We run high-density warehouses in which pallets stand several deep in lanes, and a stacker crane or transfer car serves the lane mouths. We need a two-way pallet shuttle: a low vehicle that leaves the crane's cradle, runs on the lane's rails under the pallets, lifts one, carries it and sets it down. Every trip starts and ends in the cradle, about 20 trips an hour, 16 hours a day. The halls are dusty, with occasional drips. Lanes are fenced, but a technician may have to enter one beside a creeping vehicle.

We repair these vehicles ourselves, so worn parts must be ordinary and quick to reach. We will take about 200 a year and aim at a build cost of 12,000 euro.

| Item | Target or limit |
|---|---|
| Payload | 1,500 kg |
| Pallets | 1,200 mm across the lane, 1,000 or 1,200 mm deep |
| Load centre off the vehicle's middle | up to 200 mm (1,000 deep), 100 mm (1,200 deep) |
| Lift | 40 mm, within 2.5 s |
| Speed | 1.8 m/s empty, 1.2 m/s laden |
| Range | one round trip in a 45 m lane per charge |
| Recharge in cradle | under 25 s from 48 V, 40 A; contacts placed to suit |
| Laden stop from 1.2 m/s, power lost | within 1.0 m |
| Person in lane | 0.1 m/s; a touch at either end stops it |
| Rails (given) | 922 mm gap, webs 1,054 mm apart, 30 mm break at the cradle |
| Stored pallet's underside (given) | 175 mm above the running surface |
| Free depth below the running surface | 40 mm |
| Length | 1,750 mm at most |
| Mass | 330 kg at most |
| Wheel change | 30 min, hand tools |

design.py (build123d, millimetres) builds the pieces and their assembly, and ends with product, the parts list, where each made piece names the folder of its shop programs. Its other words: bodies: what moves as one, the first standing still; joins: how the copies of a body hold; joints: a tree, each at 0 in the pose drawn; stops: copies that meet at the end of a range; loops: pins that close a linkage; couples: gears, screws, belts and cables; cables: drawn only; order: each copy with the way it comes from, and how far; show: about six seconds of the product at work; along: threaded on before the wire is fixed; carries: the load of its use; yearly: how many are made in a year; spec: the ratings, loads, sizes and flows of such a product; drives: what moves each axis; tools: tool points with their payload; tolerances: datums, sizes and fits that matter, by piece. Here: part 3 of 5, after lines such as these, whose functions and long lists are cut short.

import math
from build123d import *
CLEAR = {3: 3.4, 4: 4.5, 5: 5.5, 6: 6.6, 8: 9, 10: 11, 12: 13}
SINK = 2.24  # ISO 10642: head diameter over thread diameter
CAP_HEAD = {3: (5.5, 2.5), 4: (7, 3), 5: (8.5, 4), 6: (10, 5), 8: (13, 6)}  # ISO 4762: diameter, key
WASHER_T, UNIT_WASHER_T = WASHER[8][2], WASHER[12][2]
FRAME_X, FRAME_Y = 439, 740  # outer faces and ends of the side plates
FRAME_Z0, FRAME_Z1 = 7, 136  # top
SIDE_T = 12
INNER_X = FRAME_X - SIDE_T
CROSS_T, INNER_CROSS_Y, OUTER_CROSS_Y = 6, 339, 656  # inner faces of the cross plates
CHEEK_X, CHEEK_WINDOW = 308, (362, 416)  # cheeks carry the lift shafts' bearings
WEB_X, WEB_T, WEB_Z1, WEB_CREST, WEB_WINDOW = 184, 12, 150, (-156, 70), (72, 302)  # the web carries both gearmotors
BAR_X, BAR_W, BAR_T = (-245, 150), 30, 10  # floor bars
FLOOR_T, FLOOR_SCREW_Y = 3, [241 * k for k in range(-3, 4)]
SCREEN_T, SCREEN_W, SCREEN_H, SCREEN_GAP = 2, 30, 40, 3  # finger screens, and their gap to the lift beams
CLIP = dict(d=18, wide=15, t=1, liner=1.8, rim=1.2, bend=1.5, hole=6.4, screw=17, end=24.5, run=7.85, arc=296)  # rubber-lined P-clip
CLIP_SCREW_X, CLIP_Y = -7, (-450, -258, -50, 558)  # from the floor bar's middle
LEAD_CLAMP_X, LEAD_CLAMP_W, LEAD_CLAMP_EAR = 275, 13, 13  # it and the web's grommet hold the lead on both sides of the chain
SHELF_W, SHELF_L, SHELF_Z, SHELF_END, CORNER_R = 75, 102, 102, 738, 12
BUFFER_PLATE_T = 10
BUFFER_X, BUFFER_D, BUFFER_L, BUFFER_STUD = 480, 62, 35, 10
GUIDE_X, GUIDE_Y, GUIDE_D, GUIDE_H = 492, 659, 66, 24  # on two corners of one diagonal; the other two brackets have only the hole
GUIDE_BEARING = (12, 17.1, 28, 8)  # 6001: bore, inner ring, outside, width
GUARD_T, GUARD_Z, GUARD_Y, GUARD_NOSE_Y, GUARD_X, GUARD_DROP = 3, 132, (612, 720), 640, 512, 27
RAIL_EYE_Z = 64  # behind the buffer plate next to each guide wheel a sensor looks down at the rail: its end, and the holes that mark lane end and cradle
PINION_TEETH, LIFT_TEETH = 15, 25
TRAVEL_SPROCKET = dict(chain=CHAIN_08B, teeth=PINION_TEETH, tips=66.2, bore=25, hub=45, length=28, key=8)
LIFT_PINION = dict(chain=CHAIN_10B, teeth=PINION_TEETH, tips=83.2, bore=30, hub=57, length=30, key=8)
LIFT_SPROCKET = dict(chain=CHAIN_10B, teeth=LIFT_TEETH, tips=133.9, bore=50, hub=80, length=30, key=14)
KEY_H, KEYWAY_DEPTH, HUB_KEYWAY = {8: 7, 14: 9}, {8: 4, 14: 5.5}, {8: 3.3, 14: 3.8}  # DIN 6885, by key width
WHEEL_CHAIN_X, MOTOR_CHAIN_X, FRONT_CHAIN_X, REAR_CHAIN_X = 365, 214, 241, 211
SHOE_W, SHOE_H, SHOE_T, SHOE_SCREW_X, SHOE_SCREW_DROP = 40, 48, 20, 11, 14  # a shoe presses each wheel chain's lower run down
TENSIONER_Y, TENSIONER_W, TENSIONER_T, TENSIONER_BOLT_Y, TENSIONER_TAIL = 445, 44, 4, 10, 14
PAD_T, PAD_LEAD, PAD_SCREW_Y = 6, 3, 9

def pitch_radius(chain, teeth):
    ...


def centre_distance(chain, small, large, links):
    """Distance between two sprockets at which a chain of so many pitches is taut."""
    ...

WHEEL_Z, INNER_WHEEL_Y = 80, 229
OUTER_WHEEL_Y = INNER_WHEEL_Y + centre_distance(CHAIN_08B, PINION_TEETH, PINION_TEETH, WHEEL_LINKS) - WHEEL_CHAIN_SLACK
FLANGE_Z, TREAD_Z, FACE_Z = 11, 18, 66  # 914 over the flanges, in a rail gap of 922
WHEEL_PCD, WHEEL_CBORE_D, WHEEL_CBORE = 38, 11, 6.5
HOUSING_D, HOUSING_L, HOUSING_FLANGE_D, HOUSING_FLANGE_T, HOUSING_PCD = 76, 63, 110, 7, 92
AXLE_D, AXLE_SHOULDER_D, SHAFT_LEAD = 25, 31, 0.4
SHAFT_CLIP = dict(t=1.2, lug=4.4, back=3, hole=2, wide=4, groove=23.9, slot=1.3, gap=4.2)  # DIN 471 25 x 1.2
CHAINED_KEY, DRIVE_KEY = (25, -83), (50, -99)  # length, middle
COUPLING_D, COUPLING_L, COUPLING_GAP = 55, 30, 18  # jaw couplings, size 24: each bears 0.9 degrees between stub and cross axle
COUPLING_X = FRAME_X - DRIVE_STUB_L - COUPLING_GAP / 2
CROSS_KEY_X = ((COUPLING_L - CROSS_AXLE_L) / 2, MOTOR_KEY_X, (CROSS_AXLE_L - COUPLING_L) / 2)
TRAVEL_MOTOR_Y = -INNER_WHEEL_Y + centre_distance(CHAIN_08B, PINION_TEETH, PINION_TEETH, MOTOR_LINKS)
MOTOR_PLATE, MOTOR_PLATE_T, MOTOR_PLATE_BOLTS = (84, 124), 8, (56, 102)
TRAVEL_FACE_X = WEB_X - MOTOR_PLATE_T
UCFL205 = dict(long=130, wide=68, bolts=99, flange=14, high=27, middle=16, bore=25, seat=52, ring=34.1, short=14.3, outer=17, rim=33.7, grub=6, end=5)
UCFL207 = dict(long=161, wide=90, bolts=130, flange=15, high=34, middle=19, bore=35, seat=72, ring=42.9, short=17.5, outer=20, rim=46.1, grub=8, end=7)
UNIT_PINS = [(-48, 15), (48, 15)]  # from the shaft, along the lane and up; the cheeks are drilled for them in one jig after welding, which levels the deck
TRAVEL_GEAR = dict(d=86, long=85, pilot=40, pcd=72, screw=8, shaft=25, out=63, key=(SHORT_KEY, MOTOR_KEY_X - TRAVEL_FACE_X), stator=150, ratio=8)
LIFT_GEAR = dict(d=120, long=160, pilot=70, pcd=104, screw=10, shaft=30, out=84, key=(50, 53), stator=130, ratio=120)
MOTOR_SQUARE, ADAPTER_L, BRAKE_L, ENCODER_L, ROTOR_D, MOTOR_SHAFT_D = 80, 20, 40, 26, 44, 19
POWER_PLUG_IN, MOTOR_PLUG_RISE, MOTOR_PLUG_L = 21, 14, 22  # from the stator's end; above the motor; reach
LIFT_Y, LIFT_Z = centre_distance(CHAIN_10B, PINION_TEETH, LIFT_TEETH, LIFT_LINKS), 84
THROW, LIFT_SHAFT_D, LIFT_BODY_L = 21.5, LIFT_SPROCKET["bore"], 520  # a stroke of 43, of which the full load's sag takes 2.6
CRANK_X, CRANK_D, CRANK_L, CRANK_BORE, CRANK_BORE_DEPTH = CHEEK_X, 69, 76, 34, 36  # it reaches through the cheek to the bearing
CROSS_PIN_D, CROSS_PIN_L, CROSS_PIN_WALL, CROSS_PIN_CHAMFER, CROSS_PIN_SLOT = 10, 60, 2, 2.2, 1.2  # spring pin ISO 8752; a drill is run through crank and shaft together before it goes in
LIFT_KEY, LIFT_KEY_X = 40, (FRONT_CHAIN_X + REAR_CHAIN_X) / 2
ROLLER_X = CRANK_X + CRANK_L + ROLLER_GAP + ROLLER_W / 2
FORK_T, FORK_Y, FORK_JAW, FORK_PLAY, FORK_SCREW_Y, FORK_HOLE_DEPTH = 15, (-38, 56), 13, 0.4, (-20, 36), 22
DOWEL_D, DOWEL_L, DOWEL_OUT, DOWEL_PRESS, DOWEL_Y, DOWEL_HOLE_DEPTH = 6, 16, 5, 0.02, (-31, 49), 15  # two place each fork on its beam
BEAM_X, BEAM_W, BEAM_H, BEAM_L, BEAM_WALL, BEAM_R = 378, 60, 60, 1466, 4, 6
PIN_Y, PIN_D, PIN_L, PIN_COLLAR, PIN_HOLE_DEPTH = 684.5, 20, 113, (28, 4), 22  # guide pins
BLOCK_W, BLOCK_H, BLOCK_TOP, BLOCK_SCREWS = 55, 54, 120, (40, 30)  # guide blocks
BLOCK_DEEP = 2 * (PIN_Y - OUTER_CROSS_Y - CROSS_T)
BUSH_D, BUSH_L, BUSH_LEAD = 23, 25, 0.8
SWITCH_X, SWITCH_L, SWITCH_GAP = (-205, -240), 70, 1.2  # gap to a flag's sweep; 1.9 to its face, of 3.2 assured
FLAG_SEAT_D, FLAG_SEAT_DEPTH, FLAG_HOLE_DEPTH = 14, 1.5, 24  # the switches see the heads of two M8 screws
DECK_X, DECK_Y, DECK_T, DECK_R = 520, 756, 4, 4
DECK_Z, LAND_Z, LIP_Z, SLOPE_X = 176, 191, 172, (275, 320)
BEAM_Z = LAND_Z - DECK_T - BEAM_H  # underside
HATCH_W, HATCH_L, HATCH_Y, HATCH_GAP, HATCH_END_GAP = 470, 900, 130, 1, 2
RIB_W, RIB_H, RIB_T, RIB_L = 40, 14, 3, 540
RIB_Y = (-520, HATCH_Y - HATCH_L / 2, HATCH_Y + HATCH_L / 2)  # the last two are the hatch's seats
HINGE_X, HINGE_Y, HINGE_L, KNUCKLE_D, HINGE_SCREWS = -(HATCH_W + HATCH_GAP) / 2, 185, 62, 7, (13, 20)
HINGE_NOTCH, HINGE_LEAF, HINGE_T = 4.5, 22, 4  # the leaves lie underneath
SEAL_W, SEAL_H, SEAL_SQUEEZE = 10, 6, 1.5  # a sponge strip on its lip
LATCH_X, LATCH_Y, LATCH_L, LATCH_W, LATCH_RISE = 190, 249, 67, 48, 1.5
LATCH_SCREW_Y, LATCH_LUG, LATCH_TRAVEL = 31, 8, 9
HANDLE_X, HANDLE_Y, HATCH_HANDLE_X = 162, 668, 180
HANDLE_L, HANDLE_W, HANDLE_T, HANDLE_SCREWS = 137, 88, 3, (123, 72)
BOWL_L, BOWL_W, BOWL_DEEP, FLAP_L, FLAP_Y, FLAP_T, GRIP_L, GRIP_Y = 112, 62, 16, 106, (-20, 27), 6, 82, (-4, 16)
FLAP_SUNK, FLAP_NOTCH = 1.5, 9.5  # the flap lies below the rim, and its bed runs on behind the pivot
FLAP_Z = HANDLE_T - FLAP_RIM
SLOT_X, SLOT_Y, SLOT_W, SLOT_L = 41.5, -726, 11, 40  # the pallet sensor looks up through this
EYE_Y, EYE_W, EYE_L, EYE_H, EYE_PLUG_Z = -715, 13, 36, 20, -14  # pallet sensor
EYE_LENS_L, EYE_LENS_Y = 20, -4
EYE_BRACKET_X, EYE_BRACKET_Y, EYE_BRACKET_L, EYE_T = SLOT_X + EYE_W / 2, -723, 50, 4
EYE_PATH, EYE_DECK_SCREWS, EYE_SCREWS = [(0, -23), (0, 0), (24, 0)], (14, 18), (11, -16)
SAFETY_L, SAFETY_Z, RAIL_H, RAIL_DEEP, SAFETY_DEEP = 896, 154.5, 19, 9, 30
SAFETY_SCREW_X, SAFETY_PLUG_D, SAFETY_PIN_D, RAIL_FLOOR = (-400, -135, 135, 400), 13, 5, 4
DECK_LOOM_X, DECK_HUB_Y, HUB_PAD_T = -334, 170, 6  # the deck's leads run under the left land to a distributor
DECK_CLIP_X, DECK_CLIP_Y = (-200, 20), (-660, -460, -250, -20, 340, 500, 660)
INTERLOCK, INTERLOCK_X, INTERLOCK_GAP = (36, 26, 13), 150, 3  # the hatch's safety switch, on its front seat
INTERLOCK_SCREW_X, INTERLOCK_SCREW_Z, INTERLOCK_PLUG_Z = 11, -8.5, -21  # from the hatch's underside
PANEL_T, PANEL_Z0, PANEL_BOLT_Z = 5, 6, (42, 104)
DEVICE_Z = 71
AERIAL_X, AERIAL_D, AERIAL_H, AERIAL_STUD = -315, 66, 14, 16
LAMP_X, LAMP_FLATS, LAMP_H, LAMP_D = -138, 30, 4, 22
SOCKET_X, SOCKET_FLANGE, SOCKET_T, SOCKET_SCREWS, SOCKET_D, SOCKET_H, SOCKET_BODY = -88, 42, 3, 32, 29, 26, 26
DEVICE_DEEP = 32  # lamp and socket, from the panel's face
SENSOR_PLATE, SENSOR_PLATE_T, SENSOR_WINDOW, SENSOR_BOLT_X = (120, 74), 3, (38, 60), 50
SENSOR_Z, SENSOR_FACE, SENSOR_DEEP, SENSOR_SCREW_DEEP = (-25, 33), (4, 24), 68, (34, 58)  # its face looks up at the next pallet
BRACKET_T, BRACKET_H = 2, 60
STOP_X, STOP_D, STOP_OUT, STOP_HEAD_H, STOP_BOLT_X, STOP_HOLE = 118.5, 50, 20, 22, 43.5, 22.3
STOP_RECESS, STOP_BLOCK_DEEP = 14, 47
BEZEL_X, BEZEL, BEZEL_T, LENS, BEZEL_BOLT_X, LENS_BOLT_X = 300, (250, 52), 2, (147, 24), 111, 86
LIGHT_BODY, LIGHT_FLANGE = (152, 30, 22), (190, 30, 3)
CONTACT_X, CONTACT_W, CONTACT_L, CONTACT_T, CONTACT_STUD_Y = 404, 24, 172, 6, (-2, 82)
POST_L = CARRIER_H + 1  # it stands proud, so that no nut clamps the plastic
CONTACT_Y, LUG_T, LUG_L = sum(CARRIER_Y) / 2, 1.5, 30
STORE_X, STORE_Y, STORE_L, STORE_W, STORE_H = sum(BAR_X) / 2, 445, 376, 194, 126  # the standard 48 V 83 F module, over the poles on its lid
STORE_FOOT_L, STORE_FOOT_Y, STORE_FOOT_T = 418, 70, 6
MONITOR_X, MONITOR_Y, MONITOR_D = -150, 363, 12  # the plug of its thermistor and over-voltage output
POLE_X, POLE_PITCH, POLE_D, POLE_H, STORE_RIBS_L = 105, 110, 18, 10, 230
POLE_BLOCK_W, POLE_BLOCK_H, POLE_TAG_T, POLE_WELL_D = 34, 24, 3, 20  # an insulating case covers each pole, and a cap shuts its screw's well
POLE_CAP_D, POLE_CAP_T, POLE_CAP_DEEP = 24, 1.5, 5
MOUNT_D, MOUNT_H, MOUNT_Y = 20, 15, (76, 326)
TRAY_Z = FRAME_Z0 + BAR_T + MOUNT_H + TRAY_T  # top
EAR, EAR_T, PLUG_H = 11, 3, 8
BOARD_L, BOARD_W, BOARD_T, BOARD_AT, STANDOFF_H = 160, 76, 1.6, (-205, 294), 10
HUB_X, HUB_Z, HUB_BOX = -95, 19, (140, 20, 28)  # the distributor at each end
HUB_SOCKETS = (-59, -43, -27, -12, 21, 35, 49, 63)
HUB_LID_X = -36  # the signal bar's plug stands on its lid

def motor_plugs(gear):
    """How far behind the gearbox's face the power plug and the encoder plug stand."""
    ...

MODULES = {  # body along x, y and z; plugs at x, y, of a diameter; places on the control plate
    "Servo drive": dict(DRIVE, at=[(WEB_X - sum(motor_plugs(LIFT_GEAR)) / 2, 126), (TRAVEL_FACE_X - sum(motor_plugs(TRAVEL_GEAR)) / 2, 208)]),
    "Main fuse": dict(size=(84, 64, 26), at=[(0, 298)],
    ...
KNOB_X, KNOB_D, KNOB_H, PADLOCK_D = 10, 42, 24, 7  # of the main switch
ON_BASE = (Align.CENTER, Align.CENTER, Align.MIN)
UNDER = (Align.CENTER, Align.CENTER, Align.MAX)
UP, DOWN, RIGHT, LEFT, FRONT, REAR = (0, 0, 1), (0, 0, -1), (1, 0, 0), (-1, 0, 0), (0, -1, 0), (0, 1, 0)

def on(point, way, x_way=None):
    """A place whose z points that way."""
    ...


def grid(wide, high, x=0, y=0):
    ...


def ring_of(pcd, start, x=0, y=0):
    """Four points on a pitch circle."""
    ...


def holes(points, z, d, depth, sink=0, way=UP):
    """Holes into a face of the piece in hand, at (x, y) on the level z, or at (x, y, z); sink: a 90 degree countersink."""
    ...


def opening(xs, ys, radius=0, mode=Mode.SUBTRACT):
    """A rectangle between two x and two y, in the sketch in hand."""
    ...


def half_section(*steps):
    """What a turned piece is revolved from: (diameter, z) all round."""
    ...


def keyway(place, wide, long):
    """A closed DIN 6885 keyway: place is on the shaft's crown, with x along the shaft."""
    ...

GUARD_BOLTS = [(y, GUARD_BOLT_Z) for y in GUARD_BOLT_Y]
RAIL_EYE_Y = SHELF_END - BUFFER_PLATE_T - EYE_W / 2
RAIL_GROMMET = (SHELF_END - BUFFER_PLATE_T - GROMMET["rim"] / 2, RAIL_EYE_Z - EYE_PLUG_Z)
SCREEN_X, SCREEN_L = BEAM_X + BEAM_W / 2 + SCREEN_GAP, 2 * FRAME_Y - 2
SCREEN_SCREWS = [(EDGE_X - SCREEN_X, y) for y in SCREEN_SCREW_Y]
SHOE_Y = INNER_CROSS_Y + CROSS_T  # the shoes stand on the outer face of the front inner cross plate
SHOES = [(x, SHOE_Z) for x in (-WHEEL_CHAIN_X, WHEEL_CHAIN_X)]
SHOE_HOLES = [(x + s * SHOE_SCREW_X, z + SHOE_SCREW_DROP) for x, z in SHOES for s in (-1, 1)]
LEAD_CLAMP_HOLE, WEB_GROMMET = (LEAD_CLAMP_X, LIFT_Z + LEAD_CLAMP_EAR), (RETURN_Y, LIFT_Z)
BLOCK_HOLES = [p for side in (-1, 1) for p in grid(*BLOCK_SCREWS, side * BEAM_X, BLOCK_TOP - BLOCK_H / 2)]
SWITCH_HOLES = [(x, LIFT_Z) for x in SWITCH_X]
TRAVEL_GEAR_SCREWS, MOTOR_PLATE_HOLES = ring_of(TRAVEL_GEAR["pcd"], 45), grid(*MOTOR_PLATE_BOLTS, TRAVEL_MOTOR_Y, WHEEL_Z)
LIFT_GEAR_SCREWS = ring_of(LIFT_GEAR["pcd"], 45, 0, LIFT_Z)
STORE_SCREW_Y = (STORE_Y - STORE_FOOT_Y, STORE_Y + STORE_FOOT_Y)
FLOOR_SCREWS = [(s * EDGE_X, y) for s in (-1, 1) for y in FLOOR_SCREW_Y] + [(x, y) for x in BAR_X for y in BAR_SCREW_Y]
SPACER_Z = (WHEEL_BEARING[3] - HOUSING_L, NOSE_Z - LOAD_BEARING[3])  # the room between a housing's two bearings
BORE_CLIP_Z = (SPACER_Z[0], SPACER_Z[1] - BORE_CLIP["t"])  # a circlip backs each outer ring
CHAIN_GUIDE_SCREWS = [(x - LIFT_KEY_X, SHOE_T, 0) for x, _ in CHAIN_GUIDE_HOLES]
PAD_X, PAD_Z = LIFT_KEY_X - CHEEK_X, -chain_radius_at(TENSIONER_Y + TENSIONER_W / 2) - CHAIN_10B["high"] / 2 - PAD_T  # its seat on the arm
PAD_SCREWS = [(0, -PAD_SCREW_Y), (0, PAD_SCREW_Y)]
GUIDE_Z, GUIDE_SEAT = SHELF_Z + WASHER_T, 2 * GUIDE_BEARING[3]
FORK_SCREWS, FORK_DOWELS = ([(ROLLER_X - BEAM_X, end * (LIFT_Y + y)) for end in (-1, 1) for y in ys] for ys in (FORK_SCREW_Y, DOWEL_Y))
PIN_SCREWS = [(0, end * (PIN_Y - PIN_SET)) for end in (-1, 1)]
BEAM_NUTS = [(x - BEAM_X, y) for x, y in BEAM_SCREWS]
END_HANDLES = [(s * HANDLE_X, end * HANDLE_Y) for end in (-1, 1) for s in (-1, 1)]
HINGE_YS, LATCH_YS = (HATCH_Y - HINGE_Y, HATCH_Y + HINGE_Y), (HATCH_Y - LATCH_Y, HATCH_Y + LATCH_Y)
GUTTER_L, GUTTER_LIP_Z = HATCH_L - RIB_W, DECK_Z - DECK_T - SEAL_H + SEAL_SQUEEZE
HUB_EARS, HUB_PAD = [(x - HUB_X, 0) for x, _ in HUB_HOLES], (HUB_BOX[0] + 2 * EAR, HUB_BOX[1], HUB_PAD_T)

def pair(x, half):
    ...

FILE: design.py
def link_places(chain, large, links, slack):
    """The middle of each link: the pinion is at the origin with a roller on top, the other sprocket along +x, nearer than taut by the slack."""
    pitch, small, span = chain["pitch"], PINION_TEETH, centre_distance(chain, PINION_TEETH, large, links)
    r1, r2 = pitch_radius(chain, small), pitch_radius(chain, large)
    a = math.asin((r1 - r2) / span)
    run, wrap = span * math.cos(a) / pitch, large * (0.5 - a / math.pi)
    pins = []
    for s in (k - a * small / math.tau for k in range(links)):
        if s < run:
            pins.append(Vector(r1 * math.sin(a), r1 * math.cos(a)) + Vector(math.cos(a), -math.sin(a)) * s * pitch)
        elif s < run + wrap:
            pins.append(Vector(span, 0) + Vector(0, r2).rotate(Axis.Z, -math.degrees(a) - (s - run) * 360 / large))
        elif s < 2 * run + wrap:
            pins.append(Vector(span + r2 * math.sin(a), -r2 * math.cos(a)) - Vector(math.cos(a), math.sin(a)) * (s - run - wrap) * pitch)
        else:
            pins.append(Vector(0, -r1).rotate(Axis.Z, math.degrees(a) - (s - 2 * run - wrap) * 360 / small))
    pins = [p - Vector(slack * min(max(p.X / span, 0), 1), 0) for p in pins]
    return [Location((p + q) / 2, (0, 0, math.degrees(math.atan2(q.Y - p.Y, q.X - p.X)))) for p, q in zip(pins, pins[1:] + pins[:1])]


def link_plate(chain, z):
    with BuildSketch(Plane.XY.offset(z)) as plate:
        SlotCenterToCenter(chain["pitch"], chain["high"])
        with Locations(*[(0, s * (chain["waist"] + chain["pitch"]) / 2) for s in (-1, 1)]):
            Circle(chain["pitch"] / 2, mode=Mode.SUBTRACT)
    return plate.sketch


def make_chain(chain, large, links, slack=0):
    pins = (-chain["pitch"] / 2, 0), (chain["pitch"] / 2, 0)
    with BuildPart() as inner:
        for z in (-chain["link"] / 2, chain["inside"] / 2):
            extrude(link_plate(chain, z), (chain["link"] - chain["inside"]) / 2)
        with Locations(*pins):
            Cylinder(chain["roller"] / 2, chain["inside"])
            Hole(chain["pin"] / 2 + 0.04)
    with BuildPart() as outer:
        for z in (chain["link"] / 2 + 0.05, -chain["link"] / 2 - 0.05 - chain["plate"]):
            extrude(link_plate(chain, z), chain["plate"])
        with Locations(*pins):
            Cylinder(chain["pin"] / 2, chain["width"])
    return Part(Compound([(inner, outer)[k % 2].part.solid().moved(place) for k, place in enumerate(link_places(chain, large, links, slack))]).wrapped)


# A gearmotor's face is z = 0, its shaft points along +z, and +x is up.
GEAR_THREAD, CARRIER_DEEP = 22, 30


def make_gearbox(gear):
    with BuildPart() as case:
        Cylinder(gear["d"] / 2, gear["long"], align=UNDER)
        chamfer(case.edges().filter_by(GeomType.CIRCLE), 1)
        Cylinder(gear["pilot"] / 2, 5, align=ON_BASE)
        with BuildSketch(Plane.XY.offset(-gear["long"])):
            RectangleRounded(MOTOR_SQUARE, MOTOR_SQUARE, 10)
        extrude(amount=-ADAPTER_L)
        holes([(0, 0)], 5, gear["shaft"] + 0.1, CARRIER_DEEP + 5)
        holes([(0, 0)], -CARRIER_DEEP, 0.7 * gear["d"] + 1, gear["long"] - CARRIER_DEEP - 10)  # room of the planet stages
        holes([(0, 0)], 10 - gear["long"], MOTOR_SHAFT_D + 0.1, ADAPTER_L + 10)
        holes(ring_of(gear["pcd"], 45), 0, gear["screw"], GEAR_THREAD)
    return case.part


def make_output_shaft(gear):
    """With its planet carrier; the teeth aren't drawn."""
    with BuildPart() as shaft:
        revolve(half_section((0, gear["out"]), (gear["shaft"] - 2, gear["out"]), (gear["shaft"], gear["out"] - 1), (gear["shaft"], -CARRIER_DEEP - 0.1), (0.7 * gear["d"], -CARRIER_DEEP - 0.1),
                             (0.7 * gear["d"], 11 - gear["long"]), (MOTOR_SHAFT_D + 1, 11 - gear["long"]), (MOTOR_SHAFT_D + 1, 31 - gear["long"]), (0, 31 - gear["long"])), Axis.Z)
        keyway(on((gear["shaft"] / 2, 0, gear["key"][1]), RIGHT), 8, gear["key"][0])
    return shaft.part


def make_rotor(gear):
    """From the sun gear through the magnets to the brake disc and the encoder."""
    face = -gear["long"] - ADAPTER_L
    tail = face - gear["stator"]
    with BuildPart() as rotor:
        revolve(half_section((0, 30 - gear["long"]), (MOTOR_SHAFT_D, 30 - gear["long"]), (MOTOR_SHAFT_D, face - 16), (ROTOR_D, face - 16), (ROTOR_D, tail + 16), (MOTOR_SHAFT_D, tail + 16),
                             (MOTOR_SHAFT_D, tail - 3), (60, tail - 3), (60, tail - 9), (12, tail - 9), (12, tail - BRAKE_L - 12), (0, tail - BRAKE_L - 12)), Axis.Z)
    return rotor.part


def motor_plug(z, d):
    """An angled plug on top of a motor; its cable leaves along -y."""
    with Locations(on((MOTOR_SQUARE / 2 - 4, 0, z), RIGHT)):
        Cylinder(d / 2 + 1, MOTOR_PLUG_RISE + 5 + d / 2, align=ON_BASE)
    with Locations(on((MOTOR_SQUARE / 2 + MOTOR_PLUG_RISE, 0, z), FRONT)):
        Cylinder(d / 2, MOTOR_PLUG_L, align=ON_BASE)


def make_stator(gear):
    face = -gear["long"] - ADAPTER_L
    with BuildPart() as stator:
        with BuildSketch(Plane.XY.offset(face)):
            RectangleRounded(MOTOR_SQUARE, MOTOR_SQUARE, 14)
        extrude(amount=-gear["stator"])
        holes([(0, 0)], face, MOTOR_SHAFT_D + 0.1, gear["stator"])
        holes([(0, 0)], face - 15, ROTOR_D + 1, gear["stator"] - 30)
        motor_plug(-motor_plugs(gear)[0], 18)
    return stator.part


def make_brake(d=None):
    """Of the motor's section, or round and larger."""
    with BuildPart() as brake:
        with BuildSketch():
            if d:
                Circle(d / 2)
            else:
                RectangleRounded(MOTOR_SQUARE, MOTOR_SQUARE, 14)
        extrude(amount=-BRAKE_L)
        holes([(0, 0)], 0, 62, 9.3)
        Hole(6.5)
    return brake.part


def make_encoder():
    with BuildPart() as encoder:
        Cylinder(MOTOR_SQUARE / 2 - 2, ENCODER_L, align=UNDER)
        fillet(encoder.edges().group_by(Axis.Z)[0], 3)
        holes([(0, 0)], 0, 13, 13)
        motor_plug(-ENCODER_L / 2, 13)
    return encoder.part


# ================================================================ bought: deck fittings
def make_handle_dish():
    """z = 0 lies on the deck; the flap's pivot runs along x."""
    tail = FLAP_Y[0] - FLAP_NOTCH
    with BuildPart() as dish:
        with BuildSketch():
            RectangleRounded(HANDLE_L, HANDLE_W, 4)
        extrude(amount=HANDLE_T)
        with BuildSketch():
            RectangleRounded(BOWL_L, BOWL_W, 3)
        extrude(amount=-BOWL_DEEP)
        with BuildSketch(Plane.XY.offset(HANDLE_T)):  # bed of the flap
            opening((-FLAP_L / 2 - 0.5, FLAP_L / 2 + 0.5), (tail, FLAP_Y[1] + 0.5), mode=Mode.ADD)
            opening((0.5 - GRIP_L / 2, GRIP_L / 2 - 0.5), (tail, GRIP_Y[0]))
        extrude(amount=-FLAP_SUNK - FLAP_T, mode=Mode.SUBTRACT)
        with BuildSketch():  # room for the fingers
            opening((0.5 - GRIP_L / 2, GRIP_L / 2 - 0.5), (GRIP_Y[0], FLAP_Y[1] + 0.5), mode=Mode.ADD)
        extrude(amount=1.5 - BOWL_DEEP, mode=Mode.SUBTRACT)
        with Locations(on((0, FLAP_Y[0], FLAP_Z), RIGHT)):
            Cylinder(1.5, FLAP_L + 2)
        holes(grid(*HANDLE_SCREWS), HANDLE_T, CLEAR[4], HANDLE_T)
    return dish.part


def make_handle_flap():
    with BuildPart() as flap:
        with BuildSketch():
            opening((-FLAP_L / 2, FLAP_L / 2), FLAP_Y, mode=Mode.ADD)
        extrude(amount=FLAP_T / 2, both=True)
        with Locations(on((0, FLAP_Y[0], 0), RIGHT)):
            Cylinder(FLAP_T / 2 - 0.1, FLAP_L)
            Hole(1.55)
        with BuildSketch():
            opening((-GRIP_L / 2, GRIP_L / 2), (FLAP_Y[0] - FLAP_T, GRIP_Y[1]), 2, Mode.ADD)
        extrude(amount=FLAP_T, both=True, mode=Mode.SUBTRACT)
    return flap.part


def hinge_leaf(side, knuckles):
    """The pin lies along y in the deck's top face, the leaf under the sheet."""
    step = HINGE_L / 3
    with BuildPart() as leaf:
        with Locations((side * (HINGE_LEAF + 0.5) / 2, 0, -DECK_T)):
            Box(HINGE_LEAF - 0.5, HINGE_L, HINGE_T, align=UNDER)
        for k in knuckles:
            with Locations(on((0, k * step, 0), REAR)):
                Cylinder(KNUCKLE_D / 2, step - 0.2 * (k == 0))
            with Locations((side * 1.9, k * step, -1)):
                Box(2.8, step - 0.2 * (k == 0), DECK_T, align=UNDER)
        holes([(side * HINGE_SCREWS[0], s * HINGE_SCREWS[1]) for s in (-1, 1)], -DECK_T, 4, HINGE_T)
        with Locations(on((0, 0, 0), REAR)):
            Cylinder(1.5 + 0.03 * (side > 0), HINGE_L, mode=Mode.SUBTRACT if side > 0 else Mode.ADD)
    return leaf.part


def make_fixed_leaf():
    return hinge_leaf(-1, (-1, 1))


def make_moving_leaf():
    return hinge_leaf(1, (0,))


LATCH_PAD, LATCH_PAD_X, LATCH_SKIN, LATCH_BOLT_W, LATCH_DEEP = (50, 36), 3, 0.8, 14, 15  # the pad slides back under the body's skin
LATCH_PULL, LATCH_PULL_X = (17, 28), -11
LATCH_REACH = HATCH_W / 2 + HATCH_GAP + 6 - LATCH_X


def make_latch_body():
    """Flush slide latch that clicks shut and open, fitted from below; z = 0 is the hatch's top, and the bolt shoots along +x."""
    with BuildPart() as body:
        with BuildSketch(Plane.XY.offset(LATCH_RISE)):
            RectangleRounded(LATCH_L, LATCH_W, 2)
        extrude(amount=-LATCH_RISE - LATCH_DEEP)
        with Locations((0, 0, -DECK_T)):
            Box(20, 2 * LATCH_SCREW_Y + 12, LATCH_LUG, align=UNDER)
        with Locations((LATCH_PAD_X, 0, LATCH_RISE)):
            Box(LATCH_PAD[0], LATCH_PAD[1] + 0.4, LATCH_SKIN, align=UNDER, mode=Mode.SUBTRACT)
        with Locations((LATCH_PAD_X - LATCH_TRAVEL / 2, 0, LATCH_RISE - LATCH_SKIN)):
            Box(LATCH_PAD[0] + LATCH_TRAVEL, LATCH_PAD[1] + 0.4, LATCH_DEEP - 1, align=UNDER, mode=Mode.SUBTRACT)
        with Locations((LATCH_L / 2, 0, -DECK_T)):
            Box(20, LATCH_BOLT_W + 0.4, 7.4, align=UNDER, mode=Mode.SUBTRACT)
        holes([(0, -LATCH_SCREW_Y), (0, LATCH_SCREW_Y)], -DECK_T, 4, LATCH_LUG)
    return body.part


def make_latch_slider():
    with BuildPart() as slider:
        with Locations((LATCH_PAD_X, 0, LATCH_RISE - LATCH_SKIN - 0.1)):
            Box(*LATCH_PAD, LATCH_DEEP - 1.2, align=UNDER)
        with Locations((LATCH_PULL_X, 0, LATCH_RISE)):
            Box(*LATCH_PULL, 5, align=UNDER, mode=Mode.SUBTRACT)  # finger pull
        with BuildSketch(Plane.XZ):  # the bolt, with its lead-in underneath
            Polygon((20, -DECK_T - 7.2), (LATCH_REACH - 8, -DECK_T - 7.2), (LATCH_REACH, -DECK_T - 1.2), (LATCH_REACH, -DECK_T - 0.2), (20, -DECK_T - 0.2), align=None)
        extrude(amount=LATCH_BOLT_W / 2, both=True)
    return slider.part


def make_pallet_sensor():
    """x = 0 is its face on the bracket, z = 0 the deck's underside."""
    with BuildPart() as sensor:
        with Locations((-EYE_W / 2, 0, -2)):
            Box(EYE_W, EYE_L, EYE_H, align=UNDER)
            with Locations((0, EYE_LENS_Y)):
                Box(SLOT_W - 2, EYE_LENS_L, 1.5, align=ON_BASE)
        with Locations(on((-EYE_W / 2, EYE_L / 2, EYE_PLUG_Z), REAR)):
            Cylinder(4.5, PLUG_H, align=ON_BASE)
        holes([(0, s * EYE_SCREWS[0], EYE_SCREWS[1]) for s in (-1, 1)], 0, 3, EYE_W, way=RIGHT)
    return sensor.part


def make_hatch_seal():
    """At its free height."""
    with BuildPart() as seal:
        Box(SEAL_W, GUTTER_L, SEAL_H, align=ON_BASE)
    return seal.part


def make_hatch_switch():
    """y = 0 lies on the rib, and z = 0 is the hatch's underside."""
    long, high, thick = INTERLOCK
    with BuildPart() as switch:
        with Locations((0, thick / 2, -1)):
            Box(long, thick, high, align=UNDER)
        fillet(switch.edges().filter_by(Axis.Y), 2)
        with Locations(on((-long / 2, thick / 2, INTERLOCK_PLUG_Z), LEFT)):
            Cylinder(4, PLUG_H, align=ON_BASE)
        holes([(s * INTERLOCK_SCREW_X, thick) for s in (-1, 1)], INTERLOCK_SCREW_Z, CLEAR[3], thick, way=REAR)
    return switch.part


def make_hatch_actuator():
    with BuildPart() as actuator:
        Box(*INTERLOCK, align=(Align.CENTER, Align.MIN, Align.MAX))
        fillet(actuator.edges().filter_by(Axis.Z), 2)
    return actuator.part


def safety_foot(floor):
    """The T that holds the profile in its rail."""
    with BuildSketch(Plane.YZ) as foot:
        opening((1.5 - RAIL_H / 2, RAIL_H / 2 - 1.5), (floor, RAIL_DEEP - 1.5), mode=Mode.ADD)
        opening((-4, 4), (RAIL_DEEP - 1.5, RAIL_DEEP), mode=Mode.ADD)
    return foot.sketch


def make_safety_rail():
    """Along x; z points away from the skirt and y up."""
    with BuildPart() as rail:
        Box(SAFETY_L, RAIL_H, RAIL_DEEP, align=ON_BASE)
        extrude(safety_foot(RAIL_FLOOR), SAFETY_L / 2, both=True, mode=Mode.SUBTRACT)
        holes([(x, 0) for x in SAFETY_SCREW_X], RAIL_FLOOR, 4, RAIL_FLOOR)
        with Locations((DECK_LOOM_X, 0, 0)):
            Cylinder(SAFETY_PLUG_D / 2, DECK_T, align=UNDER)  # angled outlet of the switch strip's lead
            Cylinder(SAFETY_PIN_D / 2, RAIL_DEEP, align=ON_BASE)  # its plug in the strip
    return rail.part


def make_safety_profile():
    half = RAIL_H / 2
    with BuildPart() as profile:
        with BuildSketch(Plane.YZ) as section:
            Polygon((half, RAIL_DEEP), (half, RAIL_DEEP + 5), (-3, SAFETY_DEEP + 2), (-half, SAFETY_DEEP - 3), (-half, RAIL_DEEP), align=None)
            fillet(section.vertices().sort_by(Axis.Y)[2:], 3)
        extrude(amount=SAFETY_L / 2, both=True)
        extrude(safety_foot(RAIL_FLOOR + 0.6), SAFETY_L / 2, both=True)
        holes([(DECK_LOOM_X, 0), (-DECK_LOOM_X, 0)], 0, SAFETY_PIN_D, RAIL_DEEP, way=DOWN)  # the strip takes its lead at either end
    return profile.part


def make_buffer():
    with BuildPart() as buffer:
        Cylinder(BUFFER_D / 2, BUFFER_L, align=ON_BASE)
        fillet(buffer.edges().group_by(Axis.Z)[-1], 1)
        Cylinder(5, BUFFER_STUD, align=UNDER)
    return buffer.part


# ================================================================ bought: end devices; z = 0 is the panel's face
AERIAL_DEEP = 18


def make_aerial():
    with BuildPart() as aerial:
        with BuildSketch(Plane.XZ):
            with BuildLine():
                Polyline((0, AERIAL_H), (0, -AERIAL_DEEP), (AERIAL_STUD / 2, -AERIAL_DEEP), (AERIAL_STUD / 2, 0), (AERIAL_D / 2, 0), (AERIAL_D / 2, AERIAL_H - 5))
                TangentArc((0, AERIAL_H), (AERIAL_D / 2, AERIAL_H - 5), tangent=(1, 0))
            make_face()
        revolve(axis=Axis.Z)
    return aerial.part


def make_status_lamp():
    with BuildPart() as lamp:
        with BuildSketch():
            RegularPolygon(LAMP_FLATS / 2, 6, major_radius=False, rotation=30)
        extrude(amount=LAMP_H)
        Cylinder(LAMP_D / 2, 16, align=UNDER)
        Cylinder(6, DEVICE_DEEP, align=UNDER)
    return lamp.part


def make_discharge_socket():
    with BuildPart() as socket:
        with BuildSketch():
            RectangleRounded(SOCKET_FLANGE, SOCKET_FLANGE, 2)
            with Locations((0, SOCKET_FLANGE / 2 - 5)):
                Circle(8.5)  # lug of the cap's strap
        extrude(amount=SOCKET_T)
        Cylinder(SOCKET_D / 2, SOCKET_H, align=ON_BASE)
        fillet(socket.edges().group_by(Axis.Z)[-1], 1)
        Cylinder(SOCKET_BODY / 2, DEVICE_DEEP, align=UNDER)
        holes(grid(SOCKET_SCREWS, SOCKET_SCREWS), SOCKET_T, CLEAR[3], SOCKET_T, SINK * 3)
    return socket.part


SENSOR_PLUG = (56, 10)  # behind the panel, and high


def make_distance_sensor():
    """Behind the panel: y runs inward from its back, z = 0 is the window's middle."""
    with BuildPart() as sensor:
        with BuildSketch(Plane.YZ):
            Polygon((SENSOR_FACE[0], SENSOR_Z[0]), (SENSOR_DEEP, SENSOR_Z[0]), (SENSOR_DEEP, SENSOR_Z[1]), (SENSOR_FACE[1], SENSOR_Z[1]), align=None)
        extrude(amount=SENSOR_WINDOW[0] / 2, both=True)
        with Locations((0, SENSOR_FACE[1] / 2 + 1, SENSOR_Z[1])):
            Box(SENSOR_WINDOW[0], SENSOR_FACE[1], 2, align=UNDER)  # hood
        with Locations((0, SENSOR_PLUG[0], SENSOR_Z[1])):
            Cylinder(6, SENSOR_PLUG[1], align=ON_BASE)
        for side in (-1, 1):
            holes([(side * SENSOR_WINDOW[0] / 2, y, 0) for y in SENSOR_SCREW_DEEP], 0, 4, 10, way=(side, 0, 0))
    return sensor.part


STOP_RISE = STOP_RECESS + PANEL_T + STOP_OUT  # these four have z = 0 on the bracket
STOP_NECK = 13


def make_stop_body():
    with BuildPart() as body:
        Cylinder(14.75, 11, align=ON_BASE)
        fillet(body.edges().group_by(Axis.Z)[-1], 1.2)
        Cylinder(11, STOP_NECK, align=UNDER)
        holes([(0, 0)], 11, 18.3, 6)
    return body.part


def make_stop_head():
    with BuildPart() as head:
        with Locations((0, 0, STOP_RISE)):
            Cylinder(STOP_D / 2, STOP_HEAD_H, align=UNDER)
            fillet(head.edges().group_by(Axis.Z)[-1], 3)
            Cylinder(9.1, STOP_RISE - 10, align=UNDER)
    return head.part


def make_stop_nut():
    with BuildPart() as nut:
        with Locations((0, 0, -BRACKET_T - 3)):
            Cylinder(14.5, 6)
            with PolarLocations(14.5, 12):
                Cylinder(1.5, 6, mode=Mode.SUBTRACT)
            Hole(11)
    return nut.part


def make_stop_contacts():
    with BuildPart() as contacts:
        with Locations((0, 0, -STOP_NECK)):
            Box(29.5, 29.5, 6, align=UNDER)
            with GridLocations(10, 0, 2, 1):
                Box(9.7, 38, STOP_BLOCK_DEEP - STOP_NECK, align=UNDER)
        holes(grid(10, 28), -STOP_BLOCK_DEEP, 6.5, 3, way=DOWN)  # terminal screws
    return contacts.part


LIGHT_PLUG_X = -60


def make_signal_bar():
    """z = 0 lies on the panel's back; the lens reaches through panel and bezel."""
    with BuildPart() as bar:
        with BuildSketch():
            RectangleRounded(*LIGHT_FLANGE[:2], 3)
        extrude(amount=-LIGHT_FLANGE[2])
        Box(*LIGHT_BODY, align=UNDER)
        Box(LENS[0] - 0.5, LENS[1] - 0.5, PANEL_T + BEZEL_T, align=ON_BASE)
        with Locations((LIGHT_PLUG_X, 0, -LIGHT_BODY[2])):
            Cylinder(5, PLUG_H, align=UNDER)
        holes([(-LENS_BOLT_X, 0), (LENS_BOLT_X, 0)], 0, CLEAR[5], LIGHT_FLANGE[2])
    return bar.part


# ================================================================ bought: store and controls
def make_lift_switch():
    """Its sensing face is z = 0."""
    with BuildPart() as switch:
        Cylinder(6, SWITCH_L, align=ON_BASE)
        chamfer(switch.edges().filter_by(GeomType.CIRCLE), 0.5)
    return switch.part


def make_distributor():
    """z = 0 lies on the cross plate, y is up."""
    with BuildPart() as box:
        Box(*HUB_BOX, align=ON_BASE)
        fillet(box.edges().group_by(Axis.Z)[-1], 2)
        Box(HUB_BOX[0] + 2 * EAR, HUB_BOX[1], EAR_T, align=ON_BASE)
        with Locations(*[on((x, HUB_BOX[1] / 2, HUB_BOX[2] / 2), REAR) for x in HUB_SOCKETS], Pos(HUB_LID_X - HUB_X, 0, HUB_BOX[2])):
            Cylinder(5.5, PLUG_H, align=ON_BASE)
        holes(HUB_EARS, EAR_T, CLEAR[4], EAR_T)
    return box.part


STORE_Z, STORE_PLUG, LID_H = FRAME_Z0 + BAR_T, 4, STORE_H - POLE_H
STORE_POLES = [(POLE_X - STORE_X, s * POLE_PITCH / 2) for s in (1, -1)]  # plus, minus

POLE_TAG_Z, POLE_THREAD = POLE_H + POLE_TAG_T, 18


def make_store():
    with BuildPart() as store:
        Box(STORE_L, STORE_W, LID_H, align=ON_BASE)
        chamfer(store.edges().filter_by(Axis.Z), 8)
        with Locations(((STORE_RIBS_L - STORE_L) / 2, 0, LID_H)):
            with GridLocations(0, 18, 1, 8):
                Box(STORE_RIBS_L, 8, 4, align=UNDER, mode=Mode.SUBTRACT)  # cooling ribs
        Box(STORE_FOOT_L, STORE_W - 8, STORE_FOOT_T, align=ON_BASE)
        with Locations(*[(x, y, LID_H) for x, y in STORE_POLES]):
            Cylinder(POLE_D / 2, POLE_H, align=ON_BASE)
        holes(STORE_POLES, STORE_H, 8, POLE_THREAD)
        with Locations((MONITOR_X - STORE_X, MONITOR_Y - STORE_Y, LID_H)):
            Cylinder(MONITOR_D / 2, STORE_PLUG, align=ON_BASE)
        holes(grid(BAR_X[1] - BAR_X[0], 2 * STORE_FOOT_Y), STORE_FOOT_T, CLEAR[8], STORE_FOOT_T)
    return store.part


def make_pole_block(size):
    """Stands on the store's lid over a pole, to which its tag is screwed; the leads leave along +x."""
    with BuildPart() as block:
        with BuildSketch():
            opening((-POLE_BLOCK_W / 2, size["reach"]), (-POLE_BLOCK_W / 2, POLE_BLOCK_W / 2), 1.5, Mode.ADD)
        extrude(amount=POLE_BLOCK_H)
        for y, d in size["ports"].values():
            with Locations(on((size["reach"], y, POLE_TAG_Z), RIGHT)):
                Cylinder(d / 2, PLUG_H, align=ON_BASE)
        holes([(0, 0)], 0, POLE_D + 1, POLE_H, way=DOWN)
        with Locations((0, 0, POLE_BLOCK_H)):
            CounterBoreHole(CLEAR[8] / 2, POLE_WELL_D / 2, POLE_BLOCK_H - POLE_TAG_Z)
    return block.part


def make_pole_cap():
    with BuildPart() as cap:
        Cylinder(POLE_WELL_D / 2, POLE_CAP_DEEP, align=UNDER)
        chamfer(cap.edges().group_by(Axis.Z)[0], 1)
        Cylinder(POLE_CAP_D / 2, POLE_CAP_T, align=ON_BASE)
    return cap.part


def make_cable_lug():
    """The cable leaves along +x."""
    with BuildPart() as lug:
        with BuildSketch():
            Circle(6.5)
            opening((0, 14), (-4.5, 4.5), mode=Mode.ADD)
            Circle(3.2, mode=Mode.SUBTRACT)
        extrude(amount=LUG_T)
        with Locations(on((13, 0, 4.6), RIGHT)):
            Cylinder(4.5, LUG_L - 13, align=ON_BASE)
    return lug.part


def make_rubber_mount():
    with BuildPart() as mount:
        Cylinder(MOUNT_D / 2, MOUNT_H, align=ON_BASE)
        Cylinder(3, 8, align=UNDER)
        holes([(0, 0)], MOUNT_H, 6, 8)
    return mount.part


def make_module(name):
    """A cased unit on the control plate, with two ears and its plugs on top."""
    (long, wide, high), ports = MODULES[name]["size"], MODULES[name]["ports"]
    with BuildPart() as module:
        if name == "Contactor":
            Cylinder(wide / 2, high, align=ON_BASE)
        else:
            Box(long, wide, high, align=ON_BASE)
        fillet(module.edges().group_by(Axis.Z)[-1], 2)
        if name in ("Servo drive", "Converter"):
            with Locations((0, -wide / 2, high / 2), (0, wide / 2, high / 2)):
                with GridLocations(10, 0, long // 10 - 1, 1):
                    Box(5, 8, high - 12, mode=Mode.SUBTRACT)  # cooling ribs
        Box(long + 2 * EAR, min(wide, 40), EAR_T, align=ON_BASE)
        for x, y, d in ports.values():
            with Locations((x, y, high)):
                Cylinder(d / 2, PLUG_H, align=ON_BASE)
        if name == "Main switch":
            with Locations((KNOB_X, 0, high)):
                Cylinder(KNOB_D / 2, 6, align=ON_BASE)
                Box(10, KNOB_D + 4, KNOB_H, align=ON_BASE)
            holes([(KNOB_X + 5, KNOB_D / 3)], high + KNOB_H - PADLOCK_D, PADLOCK_D, 10, way=RIGHT)
        holes([(s * (long + EAR) / 2, 0) for s in (-1, 1)], EAR_T, CLEAR[4], EAR_T)
    return module.part


# ================================================================ where the copies stand
HALF_TURN, OVER = Rot(0, 0, 180), Rot(180, 0, 0)


def both(*places):
    """These places, and the same at the other end or side."""
    return [*places, *[HALF_TURN * place for place in places]]


def each(frames, *places):
    return [frame * place for frame in frames for place in places]


def spots(points, z):
    return [Pos(x, y, z) for x, y in points]


def lengthwise(x):
    """A plate along the lane; its thickness runs to the right of x."""
    return Plane.YZ.offset(x).location


def crosswise(y):
    """A plate across the lane; its thickness runs to the front of y."""
    return Plane.XZ.offset(-y).location


def key_seat(shaft, wide, middle):
    return on((shaft / 2 - KEYWAY_DEPTH[wide], 0, middle), RIGHT)


def on_key(shaft, wide, z, long):
    """A set screw of that length, whose tip bears on the key."""
    return on((shaft / 2 - KEYWAY_DEPTH[wide] + KEY_H[wide] + long, 0, z), RIGHT)


def sprocket_screw(size, long):
    return on_key(size["bore"], size["key"], size["length"] / 2, long)


SIDES = both(lengthwise(INNER_X))
INNER_PLATES, OUTER_PLATES = [crosswise(-INNER_CROSS_Y), crosswise(SHOE_Y)], both(crosswise(-OUTER_CROSS_Y))
WEB = lengthwise(WEB_X)
FLOOR_Z = FRAME_Z0 - FLOOR_T
SCREENS = both(Pos(SCREEN_X, 0, FRAME_Z1))

# Wheels: two on the drive axle, two chained to them, four idlers. Keys lie where the chains' teeth put them.
WHEELS = [on((side * FRAME_X, y, WHEEL_Z), (side, 0, 0), key)
          for y, key in ((-INNER_WHEEL_Y, UP), (-OUTER_WHEEL_Y, DOWN), (INNER_WHEEL_Y, UP), (OUTER_WHEEL_Y, UP)) for side in (1, -1)]
DRIVEN, CHAINED, IDLERS = WHEELS[:2], WHEELS[2:4], WHEELS[4:]
WHEEL_BEARINGS, SPACERS, LOAD_BEARINGS = (each(WHEELS, Pos(0, 0, z)) for z in (-HOUSING_L, *SPACER_Z))
CROSS_AXLE = Pos(0, -INNER_WHEEL_Y, WHEEL_Z)
COUPLINGS = [CROSS_AXLE * on((side * COUPLING_X, 0, 0), (side, 0, 0)) for side in (1, -1)]
COUPLING_HUBS = each(COUPLINGS, Pos(0, 0, COUPLING_GAP / 2) * OVER) + each(COUPLINGS, Pos(0, 0, -COUPLING_GAP / 2))  # the stubs', then the cross axle's
AXLE_UNIT = CROSS_AXLE * on((WEB_X, 0, 0), LEFT, REAR)
TRAVEL_MOTOR, TRAVEL_SHAFT = (on((TRAVEL_FACE_X, TRAVEL_MOTOR_Y, WHEEL_Z), RIGHT, key) for key in (UP, DOWN))
TRAVEL_SPROCKETS = [*each(DRIVEN + CHAINED, Pos(0, 0, WHEEL_CHAIN_X - FRAME_X) * OVER), CROSS_AXLE * on((MOTOR_CHAIN_X, 0, 0), RIGHT), TRAVEL_SHAFT * Pos(0, 0, MOTOR_CHAIN_X - TRAVEL_FACE_X)]
CHAIN_GUIDES = [Pos(LIFT_KEY_X, -SHOE_Y, LIFT_Z) * OVER, Pos(LIFT_KEY_X, SHOE_Y, LIFT_Z)]
SHOE_SLOTS = each([crosswise(-SHOE_Y)], *spots(SHOE_HOLES, SHOE_T)) + each(CHAIN_GUIDES, *[on(p, REAR) for p in CHAIN_GUIDE_SCREWS])
MOTOR_MOUNT = lengthwise(TRAVEL_FACE_X) * Pos(TRAVEL_MOTOR_Y, WHEEL_Z)

# Lift: front shaft first; on each shaft the right end first.
LIFT_SHAFTS = [Pos(0, end * LIFT_Y, LIFT_Z) for end in (-1, 1)]
LIFT_UNITS = each(LIFT_SHAFTS, on((CHEEK_X, 0, 0), LEFT, REAR), on((-CHEEK_X, 0, 0), RIGHT, FRONT))
LIFT_UNIT_HOLES, AXLE_UNIT_HOLES = ([place * Pos(s * unit["bolts"] / 2, 0, unit["flange"]) for place in places for s in (-1, 1)] for unit, places in ((UCFL207, LIFT_UNITS), (UCFL205, [AXLE_UNIT])))
CRANKS = each(LIFT_SHAFTS, on((CRANK_X, 0, 0), RIGHT, DOWN), on((-CRANK_X, 0, 0), LEFT, DOWN))
LIFT_MOTOR = on((WEB_X, 0, LIFT_Z), RIGHT)
LIFT_PINIONS = [LIFT_MOTOR * Pos(0, 0, x - WEB_X) for x in (FRONT_CHAIN_X, REAR_CHAIN_X)]
LIFT_SPROCKETS = [LIFT_SHAFTS[0] * on((FRONT_CHAIN_X, 0, 0), LEFT), LIFT_SHAFTS[1] * on((REAR_CHAIN_X, 0, 0), RIGHT)]
TENSIONERS = [Pos(CHEEK_X, -TENSIONER_Y, LIFT_Z) * OVER, Pos(CHEEK_X, TENSIONER_Y, LIFT_Z)]  # the load leaves the front upper and the rear lower run slack
PADS = each(TENSIONERS, Pos(PAD_X, 0, PAD_Z))
FORKS = both(*[turn * lengthwise(side * ROLLER_X - FORK_T / 2) * Pos(LIFT_Y, LIFT_Z - THROW) for turn, side in ((HALF_TURN, -1), (Pos(), 1))])
BEAMS = both(Pos(BEAM_X, 0, BEAM_Z))
BLOCKS = both(*[Pos(side * BEAM_X, -PIN_Y, BLOCK_TOP - BLOCK_H / 2) for side in (1, -1)])
FLAG_R = LIFT_SHAFT_D / 2 - FLAG_SEAT_DEPTH
SWITCH_Y = -LIFT_Y - math.hypot(FLAG_R + 8, CAP_HEAD[8][0] / 2) - SWITCH_GAP

GUIDES = both(Pos(GUIDE_X, GUIDE_Y, GUIDE_Z))
GUIDE_BEARINGS = each(GUIDES, Pos(), Pos(0, 0, GUIDE_BEARING[3]))

HANDLES = [Pos(x, y, DECK_Z) * Rot(0, 0, 180 * (y < 0)) for x, y in END_HANDLES] + [Pos(HATCH_HANDLE_X, HATCH_Y, DECK_Z) * Rot(0, 0, -90)]
HINGES, LATCHES = [Pos(HINGE_X, y, DECK_Z) for y in HINGE_YS], [Pos(LATCH_X, y, DECK_Z) for y in LATCH_YS]
EYES = both(Pos(EYE_BRACKET_X, EYE_Y, DECK_Z - DECK_T))
RAIL_EYES = both(on((BUFFER_X, RAIL_EYE_Y - EYE_W / 2, RAIL_EYE_Z), DOWN, FRONT))
SAFETY_EDGES = both(crosswise(-DECK_Y) * Pos(0, SAFETY_Z))
HATCH_SWITCH = Pos(INTERLOCK_X, RIB_Y[1] + RIB_W / 2, DECK_Z - DECK_T)
DECK_HUB = on((DECK_LOOM_X, DECK_HUB_Y, LAND_Z - DECK_T), DOWN, REAR)
HUBS = each(OUTER_PLATES, Pos(HUB_X, HUB_Z, CROSS_T)) + [DECK_HUB * Pos(0, 0, HUB_PAD_T)]
SHEET_CLIPS = [Pos(DECK_LOOM_X, y, LAND_Z - DECK_T) for y in DECK_CLIP_Y] + [on((DECK_CLIP_X[0], y, DECK_Z - DECK_T), UP, REAR) for y in (EYE_Y, -EYE_Y)]
RIB_CLIPS = [on((x, RIB_Y[1], DECK_Z - DECK_T - RIB_T), UP, REAR) for x in DECK_CLIP_X]

FACES = both(crosswise(-FRAME_Y - PANEL_T))  # of the end panels
SENSORS = both(Pos(0, -FRAME_Y, DEVICE_Z))
STOPS = each(FACES, Pos(STOP_X, DEVICE_Z, -PANEL_T - STOP_RECESS))
SENSOR_BOLTS, STOP_BOLTS = spots(pair(0, SENSOR_BOLT_X), SENSOR_PLATE_T), spots(pair(STOP_X, STOP_BOLT_X), 0)
WASHED = Pos(0, 0, WASHER_T)  # a screw's head on its washer
POST_TOP = FRAME_Z0 + POST_L
LUGS = [on((CONTACT_X, CONTACT_STUD_Y[1], POST_TOP), UP, LEFT), Pos(-CONTACT_X, -CONTACT_STUD_Y[0], POST_TOP)]
BARE_STUDS = [Pos(CONTACT_X, CONTACT_STUD_Y[0], POST_TOP), Pos(-CONTACT_X, -CONTACT_STUD_Y[1], POST_TOP)]
STORE_FEET = spots([(x, y) for x in BAR_X for y in STORE_SCREW_Y], STORE_Z + STORE_FOOT_T)
POLES = [Pos(STORE_X + x, STORE_Y + y, STORE_Z + LID_H) * turn for (x, y), turn in zip(STORE_POLES, (HALF_TURN, Pos()))]
BOARD_Z = TRAY_Z + STANDOFF_H
LOOM_X, LOOM_Z = BAR_X[0] + CLIP_SCREW_X - CLIP["screw"], STORE_Z + CLIP["t"] + CLIP["liner"] + CLIP["d"] / 2
CLIPS = [Pos(LOOM_X, y, STORE_Z) for y in CLIP_Y]
LEAD_CLAMP = crosswise(INNER_CROSS_Y) * Pos(LEAD_CLAMP_X, LIFT_Z)
AERIAL_NUT, LAMP_NUT, SWITCH_NUT = (AERIAL_STUD, 19, 2.8), (LAMP_D, 26, 2.5), (12, 15, 2.5)  # thread, across flats, height

PLACES = {
    "Side plate": SIDES,
    "Inner cross plate": INNER_PLATES,
    "Outer cross plate": OUTER_PLATES,
    "Cheek": both(lengthwise(CHEEK_X), lengthwise(-CHEEK_X - SIDE_T)),
    "Drive web": [WEB],
    "Floor bar": [Pos(x, 0, FRAME_Z0) for x in BAR_X],
    "Corner shelf": both(Pos(FRAME_X, -SHELF_END, SHELF_Z - SIDE_T), Pos(FRAME_X, SHELF_END, SHELF_Z) * OVER),
    "Buffer plate": both(*[Pos(FRAME_X, 0, 0) * crosswise(y) for y in (BUFFER_PLATE_T - SHELF_END, SHELF_END)]),
    "Buffer": both(*[on((side * BUFFER_X, -SHELF_END, DEVICE_Z), FRONT) for side in (1, -1)]),
    "Rail sensor": RAIL_EYES,
    "Rail sensor screw": each(RAIL_EYES, *[on((-EYE_W - BUFFER_PLATE_T, s * EYE_SCREWS[0], EYE_SCREWS[1]), LEFT) for s in (-1, 1)]),
    "Grommet": each(SIDES, Pos(*RAIL_GROMMET)) + [WEB * Pos(*WEB_GROMMET)],
    "Finger screen": SCREENS,
    "Screen screw": each(SCREENS, *spots(SCREEN_SCREWS, SCREEN_T)),
    "Floor": [Pos(0, 0, FLOOR_Z)],
    "Floor bolt": each(spots(FLOOR_SCREWS, FLOOR_Z), OVER),
    "Wheel hub": WHEELS,
    "Wheel tread": WHEELS,
    "Wheel screw": each(WHEELS, *spots(ring_of(WHEEL_PCD, 0), FACE_Z - WHEEL_CBORE)),
    "Wheel housing": WHEELS,
    "Housing screw": each(WHEELS, *spots(ring_of(HOUSING_PCD, 45), HOUSING_FLANGE_T)),
    "Wheel bearing outer ring": WHEEL_BEARINGS,
    "Wheel bearing inner ring": WHEEL_BEARINGS,
    "Load bearing outer ring": LOAD_BEARINGS,
    "Load bearing inner ring": LOAD_BEARINGS,
    "Bearing spacer": SPACERS,
    "Bore circlip": each(WHEELS, *[Pos(0, 0, z) for z in BORE_CLIP_Z]),
    "Shaft circlip": each(WHEELS, Pos(0, 0, -HOUSING_L - SHAFT_CLIP["t"])),
    "Drive stub": DRIVEN,
    "Chained axle": CHAINED,
    "Idler axle": IDLERS,
    "Cross axle": [CROSS_AXLE],
    "Coupling hub": COUPLING_HUBS,
    "Coupling spider": COUPLINGS,
    "Coupling screw": each(COUPLING_HUBS, on_key(AXLE_D, 8, -COUPLING_L / 2, 10)),
    "Axle bearing housing": [AXLE_UNIT],
    "Axle bearing outer ring": [AXLE_UNIT * Pos(0, 0, UCFL205["middle"])],
    "Axle bearing inner ring": [AXLE_UNIT * Pos(0, 0, UCFL205["middle"] - UCFL205["short"])],
    "Long key": [*each(DRIVEN, key_seat(AXLE_D, 8, DRIVE_KEY[1])), LIFT_MOTOR * key_seat(LIFT_GEAR["shaft"], 8, LIFT_GEAR["key"][1])],
    "Short key": [*each(CHAINED, key_seat(AXLE_D, 8, CHAINED_KEY[1])), *[CROSS_AXLE * Pos(x, 0, AXLE_D / 2 - KEYWAY_DEPTH[8]) for x in CROSS_KEY_X], TRAVEL_SHAFT * key_seat(AXLE_D, 8, TRAVEL_GEAR["key"][1])],
    "Travel sprocket": TRAVEL_SPROCKETS,
    "Travel sprocket screw": each(TRAVEL_SPROCKETS, sprocket_screw(TRAVEL_SPROCKET, 6)),
    "Motor chain": [CROSS_AXLE * on((MOTOR_CHAIN_X, 0, 0), RIGHT, REAR)],
    "Wheel chain": [CROSS_AXLE * on((side * WHEEL_CHAIN_X, 0, 0), LEFT, FRONT) for side in (1, -1)],
    "Wheel chain shoe": [crosswise(-SHOE_Y) * Pos(*p) * HALF_TURN for p in SHOES],
    "Shoe washer": SHOE_SLOTS,
    "Shoe screw": each(SHOE_SLOTS, WASHED),
    "Travel gearbox": [TRAVEL_MOTOR],
    "Travel output shaft": [TRAVEL_SHAFT],
    "Travel stator": [TRAVEL_MOTOR],
    "Travel rotor": [TRAVEL_MOTOR],
    "Travel brake": [TRAVEL_MOTOR * Pos(0, 0, -POWER_PLUG_IN - motor_plugs(TRAVEL_GEAR)[0])],
    "Travel encoder": [TRAVEL_MOTOR * Pos(0, 0, ENCODER_L / 2 - motor_plugs(TRAVEL_GEAR)[1])],
    "Motor plate": [MOTOR_MOUNT],
    "Motor plate bolt": each(each([MOTOR_MOUNT], *spots(grid(*MOTOR_PLATE_BOLTS), 0)), OVER),
    "Travel gearbox screw": each([MOTOR_MOUNT], *spots(TRAVEL_GEAR_SCREWS, MOTOR_PLATE_T)),
    "Lift gearbox": [LIFT_MOTOR],
    "Lift output shaft": [LIFT_MOTOR],
    "Lift stator": [LIFT_MOTOR],
    "Lift rotor": [LIFT_MOTOR],
    "Lift brake": [LIFT_MOTOR * Pos(0, 0, -POWER_PLUG_IN - motor_plugs(LIFT_GEAR)[0])],
    "Lift encoder": [LIFT_MOTOR * Pos(0, 0, ENCODER_L / 2 - motor_plugs(LIFT_GEAR)[1])],
    "Lift gearbox screw": each([WEB], *spots(LIFT_GEAR_SCREWS, WEB_T)),
    "Lift pinion": LIFT_PINIONS,
    "Lift sprocket": LIFT_SPROCKETS,
    "Lift sprocket screw": each(LIFT_PINIONS, sprocket_screw(LIFT_PINION, 10)) + each(LIFT_SPROCKETS, sprocket_screw(LIFT_SPROCKET, 10)),
    "Lift key": each(LIFT_SHAFTS, Pos(LIFT_KEY_X, 0, LIFT_SHAFT_D / 2 - KEYWAY_DEPTH[LIFT_SPROCKET["key"]])),
    "Lift chain": [on((FRONT_CHAIN_X, 0, LIFT_Z), LEFT, FRONT), on((REAR_CHAIN_X, 0, LIFT_Z), RIGHT, REAR)],
    "Lift chain guide": CHAIN_GUIDES,
    "Tensioner arm": TENSIONERS,
    "Tensioner pad": PADS,
    "Pad screw": each(PADS, *spots(PAD_SCREWS, PAD_T)),
    "Tensioner bolt": each(TENSIONERS, *[on((-TENSIONER_T, s * TENSIONER_BOLT_Y, 0), LEFT) for s in (-1, 1)]),
    "Lift shaft": LIFT_SHAFTS,
    "Lift bearing housing": LIFT_UNITS,
    "Lift bearing outer ring": each(LIFT_UNITS, Pos(0, 0, UCFL207["middle"])),
    "Lift bearing inner ring": each(LIFT_UNITS, Pos(0, 0, UCFL207["middle"] - UCFL207["short"])),
    "Bearing washer": LIFT_UNIT_HOLES + AXLE_UNIT_HOLES,
    "Bearing bolt": each(LIFT_UNIT_HOLES, Pos(0, 0, -UCFL207["flange"] - SIDE_T) * OVER),
    "Bearing nut": each(LIFT_UNIT_HOLES, Pos(0, 0, UNIT_WASHER_T)),
    "Bearing pin": each(LIFT_UNITS, *[Pos(x, -rise, -SIDE_T) for x, rise in UNIT_PINS]),
    "Axle bearing bolt": each(AXLE_UNIT_HOLES, Pos(0, 0, UNIT_WASHER_T)),
    "Crank": CRANKS,
    "Cross pin": each(CRANKS, on((CROSS_PIN_L / 2, 0, CRANK_BORE_DEPTH / 2), RIGHT)),
    "Follower stud": each(CRANKS, Pos(THROW, 0, CRANK_L)),
    "Follower roller": each(CRANKS, Pos(THROW, 0, ROLLER_X - CRANK_X)),
    "Switch flag": [LIFT_SHAFTS[0] * on((x, s * FLAG_R, 0), (0, s, 0)) for x, s in zip(SWITCH_X, (-1, 1))],
    "Lift switch": [on((x, SWITCH_Y, LIFT_Z), FRONT) for x in SWITCH_X],
    "Switch nut": each(OUTER_PLATES[:1], *spots(SWITCH_HOLES, CROSS_T), *spots(SWITCH_HOLES, -SWITCH_NUT[2])),
    "Fork": FORKS,
    "Fork dowel": each(BEAMS, *spots(FORK_DOWELS, DOWEL_OUT - DOWEL_L)),
    "Lift beam": BEAMS,
    "Rivet nut": each(BEAMS, *spots(BEAM_NUTS, BEAM_H)),
    "Fork screw": each(BEAMS, *spots(FORK_SCREWS, BEAM_WALL)),
    "Guide pin": each(BEAMS, *spots(PIN_SCREWS, 0)),
    "Pin screw": each(BEAMS, *spots(PIN_SCREWS, BEAM_WALL)),
    "Guide block": BLOCKS,
    "Guide bush": each(BLOCKS, Pos(0, 0, BLOCK_H / 2 - BUSH_L), Pos(0, 0, -BLOCK_H / 2)),
    "Block screw": each(OUTER_PLATES, *spots(BLOCK_HOLES, CROSS_T + BLOCK_DEEP)),
    "Guide wheel": GUIDES,
    "Guide bearing outer ring": GUIDE_BEARINGS,
    "Guide bearing inner ring": GUIDE_BEARINGS,
    "Guide sleeve": GUIDES,
    "Guide washer": both(Pos(GUIDE_X, GUIDE_Y, SHELF_Z)),
    "Guide screw": both(Pos(GUIDE_X, GUIDE_Y, GUARD_Z)),
    "Guide nut": both(Pos(GUIDE_X, GUIDE_Y, SHELF_Z - SIDE_T) * OVER),
    "Wheel guard": both(Pos(FRAME_X, 0, GUARD_Z)),
    "Guard bolt": each(SIDES, *spots(GUARD_BOLTS, SIDE_T + GUARD_T)),
    "Front deck sheet": [Pos()],
    "Rear deck sheet": [Pos()],
    "Deck skirt": both(crosswise(DECK_T - DECK_Y)),
    "Deck rib": [Pos(0, y, DECK_Z - DECK_T) * OVER for y in RIB_Y],
